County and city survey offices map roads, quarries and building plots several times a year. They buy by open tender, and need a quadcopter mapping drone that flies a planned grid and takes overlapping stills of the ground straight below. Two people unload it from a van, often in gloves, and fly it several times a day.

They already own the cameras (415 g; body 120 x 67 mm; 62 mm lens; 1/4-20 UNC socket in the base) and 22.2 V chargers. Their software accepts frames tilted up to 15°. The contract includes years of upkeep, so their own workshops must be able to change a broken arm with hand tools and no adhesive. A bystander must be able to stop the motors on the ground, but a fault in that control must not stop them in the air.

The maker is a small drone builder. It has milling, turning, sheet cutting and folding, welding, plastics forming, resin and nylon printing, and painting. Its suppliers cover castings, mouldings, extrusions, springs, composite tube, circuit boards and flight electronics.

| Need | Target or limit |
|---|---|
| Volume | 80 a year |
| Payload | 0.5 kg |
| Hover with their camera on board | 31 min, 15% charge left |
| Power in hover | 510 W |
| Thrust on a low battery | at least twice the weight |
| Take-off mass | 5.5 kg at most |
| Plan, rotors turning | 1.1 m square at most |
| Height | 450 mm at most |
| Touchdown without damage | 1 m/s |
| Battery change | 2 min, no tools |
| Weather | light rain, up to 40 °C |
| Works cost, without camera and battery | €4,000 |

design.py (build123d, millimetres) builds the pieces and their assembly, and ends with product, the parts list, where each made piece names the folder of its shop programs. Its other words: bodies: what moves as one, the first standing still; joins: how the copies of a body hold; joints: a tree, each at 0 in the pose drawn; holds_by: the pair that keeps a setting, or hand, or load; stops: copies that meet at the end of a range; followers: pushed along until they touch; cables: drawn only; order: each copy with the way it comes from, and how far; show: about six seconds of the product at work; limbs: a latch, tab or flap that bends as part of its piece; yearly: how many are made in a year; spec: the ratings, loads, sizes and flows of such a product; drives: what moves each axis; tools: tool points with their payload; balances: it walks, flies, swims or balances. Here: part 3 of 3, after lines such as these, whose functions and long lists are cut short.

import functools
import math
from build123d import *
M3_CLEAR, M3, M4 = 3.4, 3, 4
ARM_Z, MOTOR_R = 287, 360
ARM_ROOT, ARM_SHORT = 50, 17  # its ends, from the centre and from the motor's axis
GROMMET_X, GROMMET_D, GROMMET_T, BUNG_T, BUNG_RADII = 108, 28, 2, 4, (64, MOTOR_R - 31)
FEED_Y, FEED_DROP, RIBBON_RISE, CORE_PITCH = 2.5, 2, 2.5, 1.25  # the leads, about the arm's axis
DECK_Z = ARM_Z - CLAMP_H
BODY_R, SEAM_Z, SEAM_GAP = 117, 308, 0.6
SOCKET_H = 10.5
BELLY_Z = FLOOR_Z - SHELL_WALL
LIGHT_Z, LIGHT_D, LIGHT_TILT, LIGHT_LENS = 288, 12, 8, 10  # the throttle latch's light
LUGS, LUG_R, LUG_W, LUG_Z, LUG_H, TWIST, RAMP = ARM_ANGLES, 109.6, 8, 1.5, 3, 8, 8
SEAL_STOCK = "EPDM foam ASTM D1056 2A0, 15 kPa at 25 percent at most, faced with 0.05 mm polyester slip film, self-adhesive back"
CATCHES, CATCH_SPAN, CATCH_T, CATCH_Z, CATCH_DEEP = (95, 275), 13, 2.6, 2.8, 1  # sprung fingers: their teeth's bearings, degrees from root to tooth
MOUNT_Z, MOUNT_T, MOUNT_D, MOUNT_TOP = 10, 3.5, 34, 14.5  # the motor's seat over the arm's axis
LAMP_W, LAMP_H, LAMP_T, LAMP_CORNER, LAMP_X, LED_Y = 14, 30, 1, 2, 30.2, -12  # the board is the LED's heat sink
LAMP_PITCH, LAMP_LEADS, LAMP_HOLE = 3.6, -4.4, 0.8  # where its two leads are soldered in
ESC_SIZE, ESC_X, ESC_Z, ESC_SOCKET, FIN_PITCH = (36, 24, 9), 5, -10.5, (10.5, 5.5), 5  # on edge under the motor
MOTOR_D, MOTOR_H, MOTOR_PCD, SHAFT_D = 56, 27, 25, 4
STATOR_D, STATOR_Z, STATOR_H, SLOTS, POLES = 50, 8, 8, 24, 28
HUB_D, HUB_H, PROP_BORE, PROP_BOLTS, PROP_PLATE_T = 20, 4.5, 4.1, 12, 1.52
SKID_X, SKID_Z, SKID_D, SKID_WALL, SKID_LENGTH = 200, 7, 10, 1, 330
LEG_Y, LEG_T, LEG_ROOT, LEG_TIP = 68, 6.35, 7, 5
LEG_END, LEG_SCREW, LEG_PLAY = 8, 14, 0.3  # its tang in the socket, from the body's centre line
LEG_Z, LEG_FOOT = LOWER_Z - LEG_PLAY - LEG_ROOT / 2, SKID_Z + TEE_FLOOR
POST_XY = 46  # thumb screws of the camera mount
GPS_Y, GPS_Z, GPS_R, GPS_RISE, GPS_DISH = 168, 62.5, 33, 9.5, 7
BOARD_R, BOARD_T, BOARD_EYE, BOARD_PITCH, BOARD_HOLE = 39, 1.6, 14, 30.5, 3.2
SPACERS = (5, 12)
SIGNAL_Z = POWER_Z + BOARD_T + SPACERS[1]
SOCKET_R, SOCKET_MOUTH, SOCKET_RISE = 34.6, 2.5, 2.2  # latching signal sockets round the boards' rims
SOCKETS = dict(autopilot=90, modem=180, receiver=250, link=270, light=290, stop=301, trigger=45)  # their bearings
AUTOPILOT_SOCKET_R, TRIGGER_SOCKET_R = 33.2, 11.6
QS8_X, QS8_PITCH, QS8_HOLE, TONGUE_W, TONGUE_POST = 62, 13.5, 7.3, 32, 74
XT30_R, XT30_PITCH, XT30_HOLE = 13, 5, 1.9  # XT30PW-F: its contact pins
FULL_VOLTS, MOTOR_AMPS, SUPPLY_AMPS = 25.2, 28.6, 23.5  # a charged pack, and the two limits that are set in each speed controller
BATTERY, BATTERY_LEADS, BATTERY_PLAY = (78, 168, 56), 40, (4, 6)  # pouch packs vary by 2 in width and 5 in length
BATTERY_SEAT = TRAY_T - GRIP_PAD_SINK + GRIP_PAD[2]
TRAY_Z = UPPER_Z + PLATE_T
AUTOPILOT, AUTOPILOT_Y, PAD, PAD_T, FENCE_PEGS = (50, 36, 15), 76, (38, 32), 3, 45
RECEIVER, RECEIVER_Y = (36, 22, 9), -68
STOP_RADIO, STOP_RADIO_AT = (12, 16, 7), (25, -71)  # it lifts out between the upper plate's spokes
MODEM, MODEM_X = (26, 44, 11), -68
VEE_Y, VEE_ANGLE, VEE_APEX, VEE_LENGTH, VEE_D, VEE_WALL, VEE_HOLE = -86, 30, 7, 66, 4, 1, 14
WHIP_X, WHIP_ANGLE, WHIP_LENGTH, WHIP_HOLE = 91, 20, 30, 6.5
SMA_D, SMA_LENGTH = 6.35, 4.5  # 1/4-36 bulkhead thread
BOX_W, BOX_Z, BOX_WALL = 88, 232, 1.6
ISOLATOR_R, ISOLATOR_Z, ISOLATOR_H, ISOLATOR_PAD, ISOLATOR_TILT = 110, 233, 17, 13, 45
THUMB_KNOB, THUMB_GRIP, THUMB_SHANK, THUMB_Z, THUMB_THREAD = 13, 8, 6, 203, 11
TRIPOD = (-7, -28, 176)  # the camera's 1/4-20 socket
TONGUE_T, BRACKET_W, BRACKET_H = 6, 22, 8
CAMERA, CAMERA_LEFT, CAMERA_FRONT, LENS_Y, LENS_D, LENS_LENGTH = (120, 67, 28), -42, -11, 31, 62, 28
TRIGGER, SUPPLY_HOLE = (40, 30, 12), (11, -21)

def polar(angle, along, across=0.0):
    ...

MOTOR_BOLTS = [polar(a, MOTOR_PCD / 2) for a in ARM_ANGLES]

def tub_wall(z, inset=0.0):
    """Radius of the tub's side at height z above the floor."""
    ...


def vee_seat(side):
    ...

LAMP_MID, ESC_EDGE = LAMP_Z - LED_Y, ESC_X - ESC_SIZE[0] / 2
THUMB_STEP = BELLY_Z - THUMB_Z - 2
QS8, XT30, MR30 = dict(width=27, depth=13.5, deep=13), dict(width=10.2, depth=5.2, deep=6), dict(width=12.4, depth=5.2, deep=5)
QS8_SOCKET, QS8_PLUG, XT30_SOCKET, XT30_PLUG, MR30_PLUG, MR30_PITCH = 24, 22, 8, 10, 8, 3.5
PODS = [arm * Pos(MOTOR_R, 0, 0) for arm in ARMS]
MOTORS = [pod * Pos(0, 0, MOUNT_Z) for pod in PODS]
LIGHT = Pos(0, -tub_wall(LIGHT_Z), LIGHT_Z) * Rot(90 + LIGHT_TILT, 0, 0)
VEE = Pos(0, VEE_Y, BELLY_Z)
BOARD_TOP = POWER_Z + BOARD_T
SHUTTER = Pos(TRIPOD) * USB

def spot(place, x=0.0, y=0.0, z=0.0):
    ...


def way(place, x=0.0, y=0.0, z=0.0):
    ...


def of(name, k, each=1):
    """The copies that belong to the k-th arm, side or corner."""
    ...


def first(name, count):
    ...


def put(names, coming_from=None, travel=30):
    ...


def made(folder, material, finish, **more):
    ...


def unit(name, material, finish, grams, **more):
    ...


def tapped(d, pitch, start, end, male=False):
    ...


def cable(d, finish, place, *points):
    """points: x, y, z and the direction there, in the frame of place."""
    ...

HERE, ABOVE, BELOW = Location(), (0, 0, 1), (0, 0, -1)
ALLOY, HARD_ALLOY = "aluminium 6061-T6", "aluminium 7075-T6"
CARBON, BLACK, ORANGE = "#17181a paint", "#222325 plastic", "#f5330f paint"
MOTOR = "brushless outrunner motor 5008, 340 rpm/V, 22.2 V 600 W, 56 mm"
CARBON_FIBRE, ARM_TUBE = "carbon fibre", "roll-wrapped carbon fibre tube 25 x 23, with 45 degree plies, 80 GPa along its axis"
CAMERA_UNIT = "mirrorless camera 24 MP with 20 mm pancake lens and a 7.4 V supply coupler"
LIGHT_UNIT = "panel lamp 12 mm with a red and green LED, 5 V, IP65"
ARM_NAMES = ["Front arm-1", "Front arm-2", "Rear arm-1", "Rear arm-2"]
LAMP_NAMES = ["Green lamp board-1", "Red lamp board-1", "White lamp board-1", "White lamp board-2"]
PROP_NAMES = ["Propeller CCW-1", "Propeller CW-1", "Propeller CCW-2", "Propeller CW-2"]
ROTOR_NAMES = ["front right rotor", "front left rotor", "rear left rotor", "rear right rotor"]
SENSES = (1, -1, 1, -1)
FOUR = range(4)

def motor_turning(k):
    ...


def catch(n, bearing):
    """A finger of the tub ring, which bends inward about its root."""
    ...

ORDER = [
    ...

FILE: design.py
    {**put("@lid", ABOVE, 70), "turn": {"at": [0, 0, SEAM_Z], "axis": [0, 0, 1], "angle": TWIST}},
    put(PROP_NAMES, ABOVE, 20),
    put(first("Propeller plate", 4), ABOVE, 15),
    put(first("Propeller screw", 8), ABOVE, 20)]

JOINS = [
    *([name, "Tub-1", "glue"] for name in ("Tub ring-1", "Mast-1", "Aerial holder-1", *first("Arm collar", 4))),
    ["Mast-1", "Tub ring-1", "glue"], ["Dome ring-1", "Dome-1", "glue"], ["Dome seal-1", "Tub ring-1", "glue"],
    ["Latch light-1", "Latch bezel-1", "glue"],  # sealed in by the lamp's maker
    *([f"Arm grommet-{k + 1}", f"Arm collar-{k + 1}", "glue"] for k in FOUR),
    *([tube, "Aerial holder-1", "glue"] for tube in first("Aerial tube", 2)),
    *([f"Lamp window-{k + 1}", f"Cup-{k + 1}", "glue"] for k in FOUR),
    *([f"Tee-{k + 1}", name, "glue"] for k in FOUR for name in (f"Leg-{k + 1}", f"Skid-{k // 2 + 1}")),
    *([f"Arm pin-{n + 1}", f"Clamp cap-{cap}", "glue"] for n, cap in enumerate((1, 3, 5, 7, 9, 10, 11, 12))),  # retaining compound
    *([f"Skid pin-{k + 1}", f"Tee-{k + 1}", "glue"] for k in FOUR),
    *([tie, f"{name}-{k + 1}", "tie"] for k in FOUR for tie in of("Controller tie", k, 2) for name in ("Speed controller", "Controller holder")),
    *([cap, ARM_NAMES[k], "clamp"] for k in FOUR for cap in (*of("Clamp cap", k, 2), f"Clamp cap-{9 + k}")),
    *([f"Clinch nut-{n}", "Lower plate-1" if n < 6 else "Upper plate-1", "press"] for n in range(1, 10)),  # hardened nuts, for sheet to 90 HRB
    *([f"End cap-{k + 1}", f"Skid-{k // 2 + 1}", "press"] for k in FOUR),
    *([name, ARM_NAMES[k], "press"] for k in FOUR for name in of("Arm bung", k, 2)),
    ["Belly grommet-1", "Tub-1", "snap"],
    *([socket, "Power board-1", "solder"] for socket in (*first("Arm socket", 4), "Battery socket-1")),
    # The knurled inserts are melted in
    *([insert_name, f"Cowl-{k + 1}", "press"] for k in FOUR for insert_name in of("Cowl insert", k, 2)),
    # Plugs hold by their sprung contacts, and pull out by hand
    *([f"Arm plug-{k + 1}", f"Arm socket-{k + 1}", "press"] for k in FOUR),
    *([f"Motor plug-{k + 1}", f"Speed controller-{k + 1}", "press"] for k in FOUR),
    ["Battery plug-1", "Battery socket-1", "press"], ["Shutter plug-1", "Camera-1", "press"],
    # Double-sided tape, or a dab of silicone on the lamp boards, which peels off for a change
    *([LAMP_NAMES[k], f"Controller holder-{k + 1}", "glue"] for k in FOUR),
    *([pad, "Battery tray-1", "glue"] for pad in first("Battery pad", 2)),
    *([name, "Lower plate-1", "glue"] for name in ("Autopilot fence-1", "Autopilot pad-1", "Radio receiver-1", "Stop receiver-1", "Telemetry modem-1")),
    ["Flight controller-1", "Autopilot pad-1", "glue"], ["Trigger unit-1", "Mount frame-1", "glue"], ["Satellite receiver-1", "Mast-1", "glue"],
    # The strap closes by hook and loop
    ["Battery strap-1", "Battery-1", "tie"], ["Battery strap-1", "Battery tray-1", "tie"]]

# Electrics
# 22.2 V rail, 25.2 V when charged: the battery (14 Ah, 140 A, its own protection against short circuits) through the QS8 plug (110 A, 180 A peak), the hard
#   disconnect, to the power board (120 A), on 8 AWG; 23 A in hover, 66 A at twice the weight, and 95 A at most.
#   Each speed controller (40 A) is fed through an XT30 plug (30 A) and its own two 16 AWG leads in the arm, and drives its motor by three 16 AWG phase
#   leads and an MR30 plug (30 A). It measures both currents and limits them itself, whatever the throttle and the pack's voltage: 23.5 A from the pack, which is
#   592 W at 25.2 V for the 600 W motor, and 28.6 A in the motor, which is the peak of 0.8 N m. That leaves 32 N a rotor on a charged pack and 28 N on one at 20 V.
#   The arm plugs are reached through the upper plate, with the tray and the signal board lifted.
#   The motors have no brakes or encoders: the controllers commutate by back EMF.
# 5 V rail: the signal board's 3 A converter, fed through a 1 A fuse and the link ribbon; 1.2 A in use. It supplies the flight controller (15-core ribbon),
#   the satellite receiver (from the flight controller, up the mast), the radio receiver, the stop receiver and the modem. The four lamps (two cores in each arm)
#   each hang behind 10 ohms and a resettable fuse of their own: a dead short there draws under 0.5 A until that fuse trips, and the rail stays up.
# Camera: 22.2 V through a 0.5 A fuse of its own, the link ribbon and the trigger lead to the trigger unit, which makes 7.4 V for the camera's coupler.
# Throttle: flight controller, buffer on the signal board, two cores in the arm, speed controller.
# Stop: a latch on the signal board enables that buffer, and the flight controller reads it. It wakes up safe, with all four throttle lines low.
#   Only the pilot sets it, from a distance: his transmitter's command makes the flight controller raise its ARM line, and only that edge arms.
#   The radio stop can only clear it, by either of its receiver's two outputs, when its button is pressed or its signal is lost; without that signal
#   the latch can't be set. ARM going low after landing clears it too.
#   In the air the flight controller's FLYING line holds it, so that no fault of the button, its link or the ARM line stops the motors; the pilot's
#   kill switch, or a reset by the flight controller's watchdog, drops both lines.
#   The latch itself lights the lamp on the tub, by two cores: green when safe, red when armed.
# Signal plugs: a lead fits no socket of another pin-out. JST GH with 3 poles for the receiver, 4 for the arms, 5 for the link, 6 for the modem and
#   15 for the flight controller; Molex Pico-Clasp with 2 poles for the latch's light, 3 for the trigger unit, which carries 22.2 V, and 4 for the stop receiver.
# The round leads to the satellite receiver, modem, stop receiver, latch's light, trigger unit and camera hold several cores each, and the signal plugs aren't drawn
RED, DARK, GREY = "red rubber", "black rubber", "grey rubber"
PLUG_R, SIGNAL_UP, POWER_UP = SOCKET_R + SOCKET_MOUTH, SIGNAL_Z + BOARD_T + SOCKET_RISE, BOARD_TOP + SOCKET_RISE
FEED_Z = BOARD_TOP + XT30["depth"] / 2 - ARM_Z
PLUG_TOP, CELL_LEADS = BOARD_TOP + QS8_SOCKET + QS8_PLUG, TRAY_Z + BATTERY_SEAT + BATTERY_LEADS - 4
AUTOPILOT_PORT = DECK_Z + PAD_T + 10


def from_socket(name, radius=PLUG_R, z=SIGNAL_UP, out=1):
    return (*polar(SOCKETS[name], radius), z, *polar(SOCKETS[name], out), 0)


def ribbon(cores, *points):
    """Cores side by side along x, the supply's two at the edges."""
    return [cable(1, {0: RED, cores - 1: DARK}.get(n, GREY), Pos(CORE_PITCH * ((cores - 1) / 2 - n), 0, 0), *points) for n in range(cores)]


def arm_cables(k):
    ahead, root = (1, 0, 0), -MOTOR_R
    tube = lambda y, z: ((root + BUNG_RADII[0], y, z, *ahead), (root + BUNG_RADII[1] + BUNG_T, y, z, *ahead))
    core = lambda n: ((root + PLUG_R, n * CORE_PITCH, SIGNAL_UP - ARM_Z, *ahead), *tube(n * CORE_PITCH, RIBBON_RISE))
    plug_x, plug_y, plug_z = ESC_X + ESC_SOCKET[0], ESC_SIZE[2] / 2 + MR30_PLUG, ESC_Z - ESC_SOCKET[1]
    return [
        *(cable(3, finish, PODS[k], (root + XT30_R + XT30_SOCKET + XT30_PLUG, y, FEED_Z, *ahead), (root + ARM_ROOT - 5, 2.2 * y, -4, *ahead),  # bowed, to let the plug out
                *tube(y, -FEED_DROP), (ESC_EDGE, y, -FEED_DROP - 1, *ahead)) for y, finish in ((-FEED_Y, RED), (FEED_Y, DARK))),
        *(cable(1, finish, PODS[k], *core(n), (ESC_EDGE, n * CORE_PITCH, -0.5, *ahead)) for n, finish in ((-1.5, GREY), (-0.5, DARK))),
        *(cable(1, finish, PODS[k], *core(n), (-17, 2 + n, 2, 1, 0.5, -0.1), (-6, 8, -2 * n, 1, 0, -0.2), (19, 7.5, -6 - 2 * n, 1, 0, -0.2), (LAMP_X, (n - 1) * LAMP_PITCH, LAMP_MID + LAMP_LEADS, *ahead))
          for n, finish in ((0.5, RED), (1.5, DARK))),
        *(cable(2.6, finish, PODS[k], (x, plug_y, plug_z, 0, 1, 0), (x, plug_y + 8.5, plug_z + 8.5, *ABOVE), (x, math.sqrt(21 ** 2 - x ** 2), MOUNT_Z + STATOR_Z - 2.4, *ABOVE))
          for x, finish in ((plug_x - MR30_PITCH, RED), (plug_x, "yellow rubber"), (plug_x + MR30_PITCH, DARK)))]


CABLES = [
    *(lead for k in FOUR for lead in arm_cables(k)),
    *(cable(6, finish, HERE, (QS8_X, y, PLUG_TOP, *ABOVE), (QS8_X - 5, y - 22 - rise, CELL_LEADS + rise, -0.5, -1, 0), (46, -61, CELL_LEADS + rise, 0, -1, 0))
      for y, rise, finish in ((QS8_PITCH / 2, 9, RED), (-QS8_PITCH / 2, 2, DARK))),
    *ribbon(5, from_socket("link", z=POWER_UP), (0, -PLUG_R - 7.5, (POWER_UP + SIGNAL_UP) / 2, *ABOVE), from_socket("link", out=-1)),
    *ribbon(15, from_socket("autopilot", AUTOPILOT_SOCKET_R + SOCKET_MOUTH), (0, AUTOPILOT_Y - AUTOPILOT[1] / 2 + 1, AUTOPILOT_PORT, 0, 1, 0)),
    cable(3, DARK, HERE, (AUTOPILOT[0] / 2 - 1, AUTOPILOT_Y, AUTOPILOT_PORT, 1, 0, 0), (39, 87, AUTOPILOT_PORT, 0, 1, 0), (28, 98, AUTOPILOT_PORT, -1, 0, 0),
          (11, 98, ARM_Z, -1, 0, 0), (0, 109, ARM_Z, 0, 1, 0), (0, 116, ARM_Z, 0, 1, 0.1), (0, 130, 299, 0, 0.6, 0.8),
          (0, 140, 313, 0, 0.58, 0.8), (0, 157, 340, 0, 0.48, 0.87), (0, GPS_Y - 0.5, SEAM_Z + GPS_Z - 4.4, 0, 0.2, 1)),
    *ribbon(3, from_socket("receiver"), (-13, RECEIVER_Y + 4, DECK_Z + RECEIVER[2], *BELOW)),
    cable(2, GREY, HERE, from_socket("modem"), (MODEM_X + 5, 0, DECK_Z + MODEM[2], *BELOW)),
    cable(1.8, RED, HERE, from_socket("light"), (13, -60, 293, -0.3, -1, 0), (*spot(LIGHT, 0, 0, -18), *way(LIGHT, 0, 0, 1))),
    cable(2, GREY, HERE, from_socket("stop"), (19.5, -54, 292, 0.2, -1, -0.1), (STOP_RADIO_AT[0], STOP_RADIO_AT[1] + 1, DECK_Z + STOP_RADIO[2], *BELOW)),
    cable(1.1, DARK, HERE, (STOP_RADIO_AT[0], STOP_RADIO_AT[1] - STOP_RADIO[1] / 2, DECK_Z + 5, 0, -1, 0),
          *((*polar(285, tub_wall(z) - 2.5), z, *ABOVE) for z in (284, 300))),  # the stop receiver's aerial, taped up inside the tub's wall
    cable(1.8, GREY, HERE, from_socket("trigger", TRIGGER_SOCKET_R - SOCKET_MOUTH, out=-1), (0, 0, SIGNAL_UP - 10, *BELOW), (0, 0, BELLY_Z - 1, *BELOW),
          (11, -2, BOX_Z + 16, 1, 0, 0), (33, 14, BOX_Z + 14, 0, 1, 0), (14, 35, BOX_Z + 10, -1, 0, 0), (0, TRIGGER[1] / 2, BOX_Z + 8, 0, -1, 0)),  # slack to lower the mount and unplug it
    cable(2, DARK, HERE, (-TRIGGER[0] / 2, 0, BOX_Z + 8, -1, 0, 0), (-BOX_W / 2 - 1, 0, BOX_Z + 8, -1, 0, 0), (-57, -3, 226, 0, -0.3, -1), (-63, -10, 207, -0.6, -0.3, -0.7),
          (-79, -15, 193, 0, -0.1, -1), (*spot(SHUTTER, 0, 0, 19), 1, 0, 0)),
    cable(1.6, DARK, HERE, (SUPPLY_HOLE[0], -TRIGGER[1] / 2, BOX_Z + 8, 0, -1, 0), (*SUPPLY_HOLE, BOX_Z + 1, *BELOW), (13, -15, 215, 0.1, 0, -1), (17, -27, 203, 0.4, -1, -0.1),
          (38, -39, 198, 1, -0.1, -0.45), (56, TRIPOD[1], 186, 0.2, 1, -0.2)),  # to the coupler under the battery door
    # The bared end of each coaxial lead is the aerial; the tube only holds it straight.
    *(cable(1.1, DARK, HERE, (s * 1.5, RECEIVER_Y - RECEIVER[1] / 2, DECK_Z + 5, 0, -1, 0), (s * 1.2, VEE_Y, DECK_Z - 3, *BELOW),
            (*spot(VEE * vee_seat(-s), 0, 0, 4), *way(vee_seat(-s), 0, 0, -1)), (*spot(VEE * vee_seat(-s), 0, 0, 1 - VEE_LENGTH), *way(vee_seat(-s), 0, 0, -1))) for s in (-1, 1)),
    cable(1.1, DARK, HERE, (MODEM_X - MODEM[0] / 2, 0, DECK_Z + 5, -1, 0, 0), (-WHIP_X, 0, DECK_Z - 4, *BELOW), (-WHIP_X, 0, BELLY_Z + SMA_LENGTH, *BELOW)),
    cable(1.1, DARK, HERE, (MODEM_X - MODEM[0] / 2, 12, DECK_Z + 5, -1, 0, 0), (-87, 12, DECK_Z - 1, *BELOW), (-81, 12, LEG_Z, 1, 0, 0), (60, 12, LEG_Z, 1, 0, 0),
          (WHIP_X - 6, 1, LEG_Z + 2.6, 1, -0.3, 0), (WHIP_X, 0, BELLY_Z + SMA_LENGTH, *BELOW))]

product = {
    "name": "X4 mapping quadcopter",
    "yearly": 80,
    "pieces": {
        "Tub": made("tub", "PC", CARBON),
        "Dome": made("dome", "PC", CARBON),
        "Tub ring": made("tub_ring", "PA12", BLACK),
        "Dome ring": made("dome_ring", "PA12", BLACK),
        "Dome seal": made("dome_seal", "foam", "black rubber", stock=SEAL_STOCK),
        "Arm collar": made("arm_collar", "PA12", CARBON),
        "Arm grommet": made("arm_grommet", "rubber EPDM", "black rubber"),
        "Arm bung": made("arm_bung", "rubber EPDM", "black rubber"),
        "Mast": made("mast", "PA12", BLACK),
        "Satellite cap": made("satellite_cap", "PA12", BLACK),
        "Aerial holder": made("aerial_holder", "PA12", BLACK),
        "Aerial tube": made("aerial_tube", "PA6", BLACK),
        "Lower plate": made("lower_plate", HARD_ALLOY, CARBON),
        "Upper plate": made("upper_plate", HARD_ALLOY, CARBON),
        "Arm saddle": made("arm_saddle", ALLOY, "aluminium"),
        "Clamp cap": made("clamp_cap", ALLOY, "aluminium"),
        "Motor mount": made("motor_mount", ALLOY, "aluminium"),
        "Controller holder": made("controller_holder", "PA12", BLACK),
        "Cowl": made("cowl", "PA12", BLACK),
        "Cup": made("cup", "PA12", ORANGE),
        "Lamp window": made("lamp_window", "acrylic", "clear"),
        "Green lamp board": made("green_lamp_board", "FR4", "green plastic"),
        "Red lamp board": made("red_lamp_board", "FR4", "green plastic"),
        "White lamp board": made("white_lamp_board", "FR4", "green plastic"),
        "Propeller plate": made("propeller_plate", HARD_ALLOY, "aluminium"),
        "Leg": made("leg", HARD_ALLOY, CARBON, threads=[tapped(M3, 0.5, *((LEG_SCREW - SKID_X, LEG_Z - LEG_FOOT + s * LEG_ROOT / 2, LEG_T / 2) for s in (-1, 1)))]),
        "Tee": made("tee", "PA12", BLACK),
        "Leg socket": made("leg_socket", HARD_ALLOY, "aluminium", threads=[tapped(M4, 0.7, *((s * POST_XY, POST_XY - LEG_Y, z) for z in (0, -SOCKET_H))) for s in (-1, 1)]),
        "Power board": made("power_board", "FR4", "green plastic"),
        "Signal board": made("signal_board", "FR4", "green plastic"),
        "Autopilot pad": made("autopilot_pad", "foam", "dark grey plastic"),
        "Autopilot fence": made("autopilot_fence", "PA12", BLACK),
        "Battery tray": made("battery_tray", "PA12", BLACK),
        "Battery pad": made("battery_pad", "rubber EPDM", "black rubber"),
        "Mount frame": made("mount_frame", "PA12", BLACK),
        "Cradle ear": made("cradle_ear", "PA12", BLACK),
        "Cradle plate": made("cradle_plate", HARD_ALLOY, CARBON),
        "Camera bracket": made("camera_bracket", "PA12", BLACK),
        "Thumb screw": made("thumb_screw", ALLOY, CARBON, threads=[tapped(M4, 0.7, (0, 0, THUMB_STEP + THUMB_THREAD), (0, 0, THUMB_STEP + 1.5), True)]),

        # Stock carbon tube, which its supplier cuts to length and drills for the pins.
        "Front arm": unit(ARM_TUBE, CARBON_FIBRE, ORANGE, 34.5),
        "Rear arm": unit(ARM_TUBE, CARBON_FIBRE, CARBON, 34.5),
        "Skid": unit("roll-wrapped carbon fibre tube 10 x 8", CARBON_FIBRE, CARBON, 14.5),
        **{f"Propeller {hand}": unit(f"carbon fibre propeller 18 x 8 inch {hand}, balanced, for 7000 rpm", CARBON_FIBRE, "#4a4b4e plastic", 36) for hand in ("CCW", "CW")},
        "Motor base": unit(MOTOR, ALLOY, "aluminium", 12, threads=[tapped(M3, 0.5, (x, y, 0), (x, y, 4.5)) for x, y in MOTOR_BOLTS]),
        "Motor stator": unit(MOTOR, "electrical steel M270-35A", "dark grey paint", 56),
        "Motor winding": unit(MOTOR, "copper", "copper", 30),
        "Motor bell": unit(MOTOR, ALLOY, "aluminium", 27, threads=[tapped(M3, 0.5, (x, 0, MOTOR_H), (x, 0, 19.5)) for x in (-PROP_BOLTS / 2, PROP_BOLTS / 2)]),
        "Motor magnets": unit(MOTOR, "sintered steel", "nickel", 15),
        "Motor shaft": unit(MOTOR, "stainless steel 420", "stainless steel", 3.2),
        "Motor clip": unit(MOTOR, "spring steel", "blackened steel", 0.1),
        "Bearing outer ring": unit(MOTOR, "bearing steel 100Cr6", "steel", 0.7),
        "Bearing inner ring": unit(MOTOR, "bearing steel 100Cr6", "steel", 0.3),
        "Speed controller": unit(f"brushless speed controller 6S 22.2 V 40 A, sensorless, potted IP67, current limits set to {MOTOR_AMPS} A in the motor and {SUPPLY_AMPS} A from the pack",
                                 ALLOY, "#24486e plastic", 22),
        "Controller tie": unit("heat-stabilised nylon cable tie 140 x 2.5, 80 N", "PA6", "black plastic", 0.3, flexible=True),
        "Motor plug": unit("MR30 three-pole plug 30 A", "PA6", "yellow plastic", 1.5),
        "Battery": unit("lithium-polymer battery pack 6S 22.2 V 14 Ah 10C, with protection board and thermistor", "PVC", "#3d5a80 plastic", 1550),
        "Battery strap": unit("hook-and-loop strap 20 mm", "fabric", "#b02018 plastic", 6, flexible=True),
        "Battery socket": unit("QS8 socket 110 A, 180 A peak", "PA6", "black plastic", 20),
        "Battery plug": unit("QS8-S anti-spark plug 110 A, 180 A peak", "PA6", "black plastic", 20),
        "Arm socket": unit("XT30PW-F right-angle board socket 30 A", "PA6", "yellow plastic", 1.5),
        "Arm plug": unit("XT30 plug 30 A", "PA6", "yellow plastic", 1),
        "Flight controller": unit("flight controller 5 V 2 W with gyroscope, accelerometer, barometer and log card", "ABS", "#e07820 plastic", 35),
        "Satellite receiver": unit("GNSS receiver module with patch antenna and compass, 5 V", "FR4", "#c8a878 plastic", 20),
        "Radio receiver": unit("2.4 GHz control receiver 5 V", "ABS", "dark grey plastic", 12),
        "Stop receiver": unit("2.4 GHz radio stop: receiver 5 V with two outputs, and its battery-fed button on a stand", "ABS", "dark grey plastic", 5),
        "Telemetry modem": unit("868 MHz telemetry modem 5 V 1 W", ALLOY, "aluminium", 18),
        "Telemetry aerial": unit("868 MHz stub aerial on an SMA bulkhead", "ABS", BLACK, 5, threads=[tapped(SMA_D, 0.706, (0, 0, 0), (0, 0, SMA_LENGTH), True)]),
        "Aerial nut": unit("SMA panel nut 1/4-36", "brass C360", "brass", 0.4, threads=[tapped(SMA_D, 0.706, (0, 0, 0), (0, 0, -2))]),
        "Belly grommet": unit("membrane grommet for a 10 mm hole in 1 mm sheet", "rubber EPDM", "black rubber", 0.3),
        "Wide washer": unit("washer DIN 9021 M3", "stainless steel 304", "stainless steel", 0.35),
        "Trigger unit": unit("camera trigger and supply module, 22.2 V to 7.4 V 1 A", "ABS", "dark grey plastic", 14),
        "Latch bezel": unit(LIGHT_UNIT, "stainless steel 304", "stainless steel", 8, threads=[tapped(LIGHT_D, 0.75, (0, 0, 0), (0, 0, -10), True)]),
        "Latch light": unit(LIGHT_UNIT, "PC", "clear", 0.1),
        "Latch nut": unit("panel nut M12x0.75", "brass C360", "nickel", 1, threads=[tapped(LIGHT_D, 0.75, (0, 0, 0), (0, 0, -2))]),
        "Isolator": unit("compact wire rope isolator 17 mm, M3", "stainless steel 304", "stainless steel", 7,
                         threads=[tapped(M3, 0.5, (0, 0, s * ISOLATOR_H / 2), (0, 0, s * (ISOLATOR_H / 2 - 4))) for s in (-1, 1)]),
        "Camera": unit(CAMERA_UNIT, "PC", "#1c1c1d plastic", 345, threads=[tapped(6.35, 1.27, (0, 0, 0), (0, 7, 0))]),
        "Lens": unit(CAMERA_UNIT, ALLOY, "#141415 paint", 70),
        "Camera screw": unit("slotted camera screw 1/4-20 x 11", "stainless steel 304", "stainless steel", 6, threads=[tapped(6.35, 1.27, (0, 0, -4), (0, 0, -TONGUE_T - 5), True)]),
        "Shutter plug": unit("micro USB shutter plug", "PVC", BLACK, 3),
        "End cap": unit("rubber end cap for 10 mm tube", "rubber EPDM", "#c41e1e plastic", 1),
        **{name: unit(f"hexagon spacer M3x{h}, male-female", "brass C360", "brass", grams,
                      threads=[tapped(M3, 0.5, (0, 0, 0), (0, 0, -5), True), tapped(M3, 0.5, (0, 0, h), (0, 0, h - min(h - 0.8, 6)))])
           for name, h, grams in (("Low spacer", SPACERS[0], 1.1), ("High spacer", SPACERS[1], 2.5))},
        # The leg and tub screws, which pass the belly, have a nylon patch and go in dry. So do the clamp, pod, holder, tray and board screws, which an
        # arm change disturbs. The other machine screws and the spacers go in with medium thread lock; the thumb screws have wave washers.
        **{name: {"bought": standard, "finish": "stainless steel"} for name, standard in (
            ("Clinch nut", "CLINCH M3"), ("Arm pin", "ISO2338 2x4"), ("Saddle screw", "ISO7380 M3x6"), ("Clamp screw", "ISO7380 M3x25"),
            ("Pod screw", "ISO4762 M3x12"), ("Motor screw", "ISO4762 M3x8"), ("Propeller screw", "ISO4762 M3x12"), ("Leg screw", "ISO7380 M3x10"),
            ("Tub screw", "ISO7380 M3x6"), ("Socket screw", "ISO7380 M3x6"), ("Holder screw", "ISO7380 M3x8"), ("Skid pin", "ISO2338 2x4"),
            ("Board screw", "ISO7380 M3x5"), ("Tray screw", "ISO4762 M3x8"), ("Isolator screw", "ISO4762 M3x8"), ("Cradle screw", "TAPPING 2.9x9.5"),
            ("Cap screw", "TAPPING 2.2x6.5"), ("Mast screw", "ISO4762 M2x10"), ("Mast nut", "ISO4032 M2"), ("Wave washer", "DIN137 M6"))},
        "Cowl insert": {"bought": "INSERT M3x4"},
    },
    "bodies": {
        "frame": ["Lower plate-1"],
        **{name: [*motor_turning(k), PROP_NAMES[k], *of("Propeller plate", k), *of("Propeller screw", k, 2)] for k, name in enumerate(ROTOR_NAMES)},
        "dome": ["Dome-1", "Dome ring-1"]},
    "joins": JOINS,
    "joints": [
        *({"name": name, "type": "hinge", "on": "frame", "moves": name, "at": spot(MOTORS[k], 0, 0, MOTOR_H / 2), "axis": [0, 0, 1]} for k, name in enumerate(ROTOR_NAMES)),
        {"name": "dome twist", "type": "hinge", "on": "frame", "moves": "dome", "at": [0, 0, SEAM_Z + LUG_Z], "axis": [0, 0, 1], "range": [0, TWIST], "holds_by": ["dome catch 1", "Dome ring-1"]}],
    "limbs": [catch(n, a) for n, a in enumerate(CATCHES, 1)],
    "followers": [{"joint": f"dome catch {n}", "between": [f"dome catch {n}", "Dome ring-1"], "toward": -1} for n in (1, 2)],
    "stops": [{"joint": "dome twist", "at": at, "between": ["Dome ring-1", "Tub ring-1"]} for at in (0, TWIST)],
    # Direct drive at 0.028 N m per ampere. A rotor lifts 11.5 N in hover (3300 rpm, 0.28 N m), 24.5 N at 4800 rpm (0.6 N m) and 32 N at 5500 rpm (0.8 N m).
    "drives": [{"joint": name, "by": [*of("Motor stator", k), *of("Motor magnets", k)], "rated": 0.5, "peak": 0.8, "speed": 33000, "brake": False} for k, name in enumerate(ROTOR_NAMES)],
    "tools": [{"on": "Camera bracket-1", "at": spot(Pos(TRIPOD), 0, LENS_Y), "payload_kg": 0.5}],
    "balances": True,
    "cables": CABLES,
    "order": ORDER,
    "show": [
        {"light": True, "seconds": 0.5},
        {"move": {name: 250 * sense for name, sense in zip(ROTOR_NAMES, SENSES)}, "seconds": 1.5},
        {"move": {name: 2410 * sense for name, sense in zip(ROTOR_NAMES, SENSES)}, "seconds": 2.5, "steady": True},
        {"move": {name: 3880 if sense > 0 else -3550 for name, sense in zip(ROTOR_NAMES, SENSES)}, "seconds": 1.5, "steady": True}],
    "spec": {
        "grams": 4600,  # an estimate
        "size": [None, None, 383], "volts": 22.2, "watts": 510, "run_hours": 0.52,  # hovering, with 15% in reserve
        "mates": [["Camera-1", "1/4-20"]],
        "loads": [{"on": "Motor mount-1", "newtons": 32, "way": [0, 0, 1], "at": spot(MOTORS[0])},  # full thrust; the four arms are alike
                  {"on": "Leg socket-1", "newtons": 220, "way": [0, 0, -1]},  # a firm landing at 1 m/s, with the skids sliding; the two sockets are alike
                  *({"on": name, "newtons": newtons, "way": [0, 0, -1]} for name, newtons in (("Lower plate-1", 138), ("Battery tray-1", 46), ("Camera bracket-1", 15)))]},  # a landing at 3 g
}
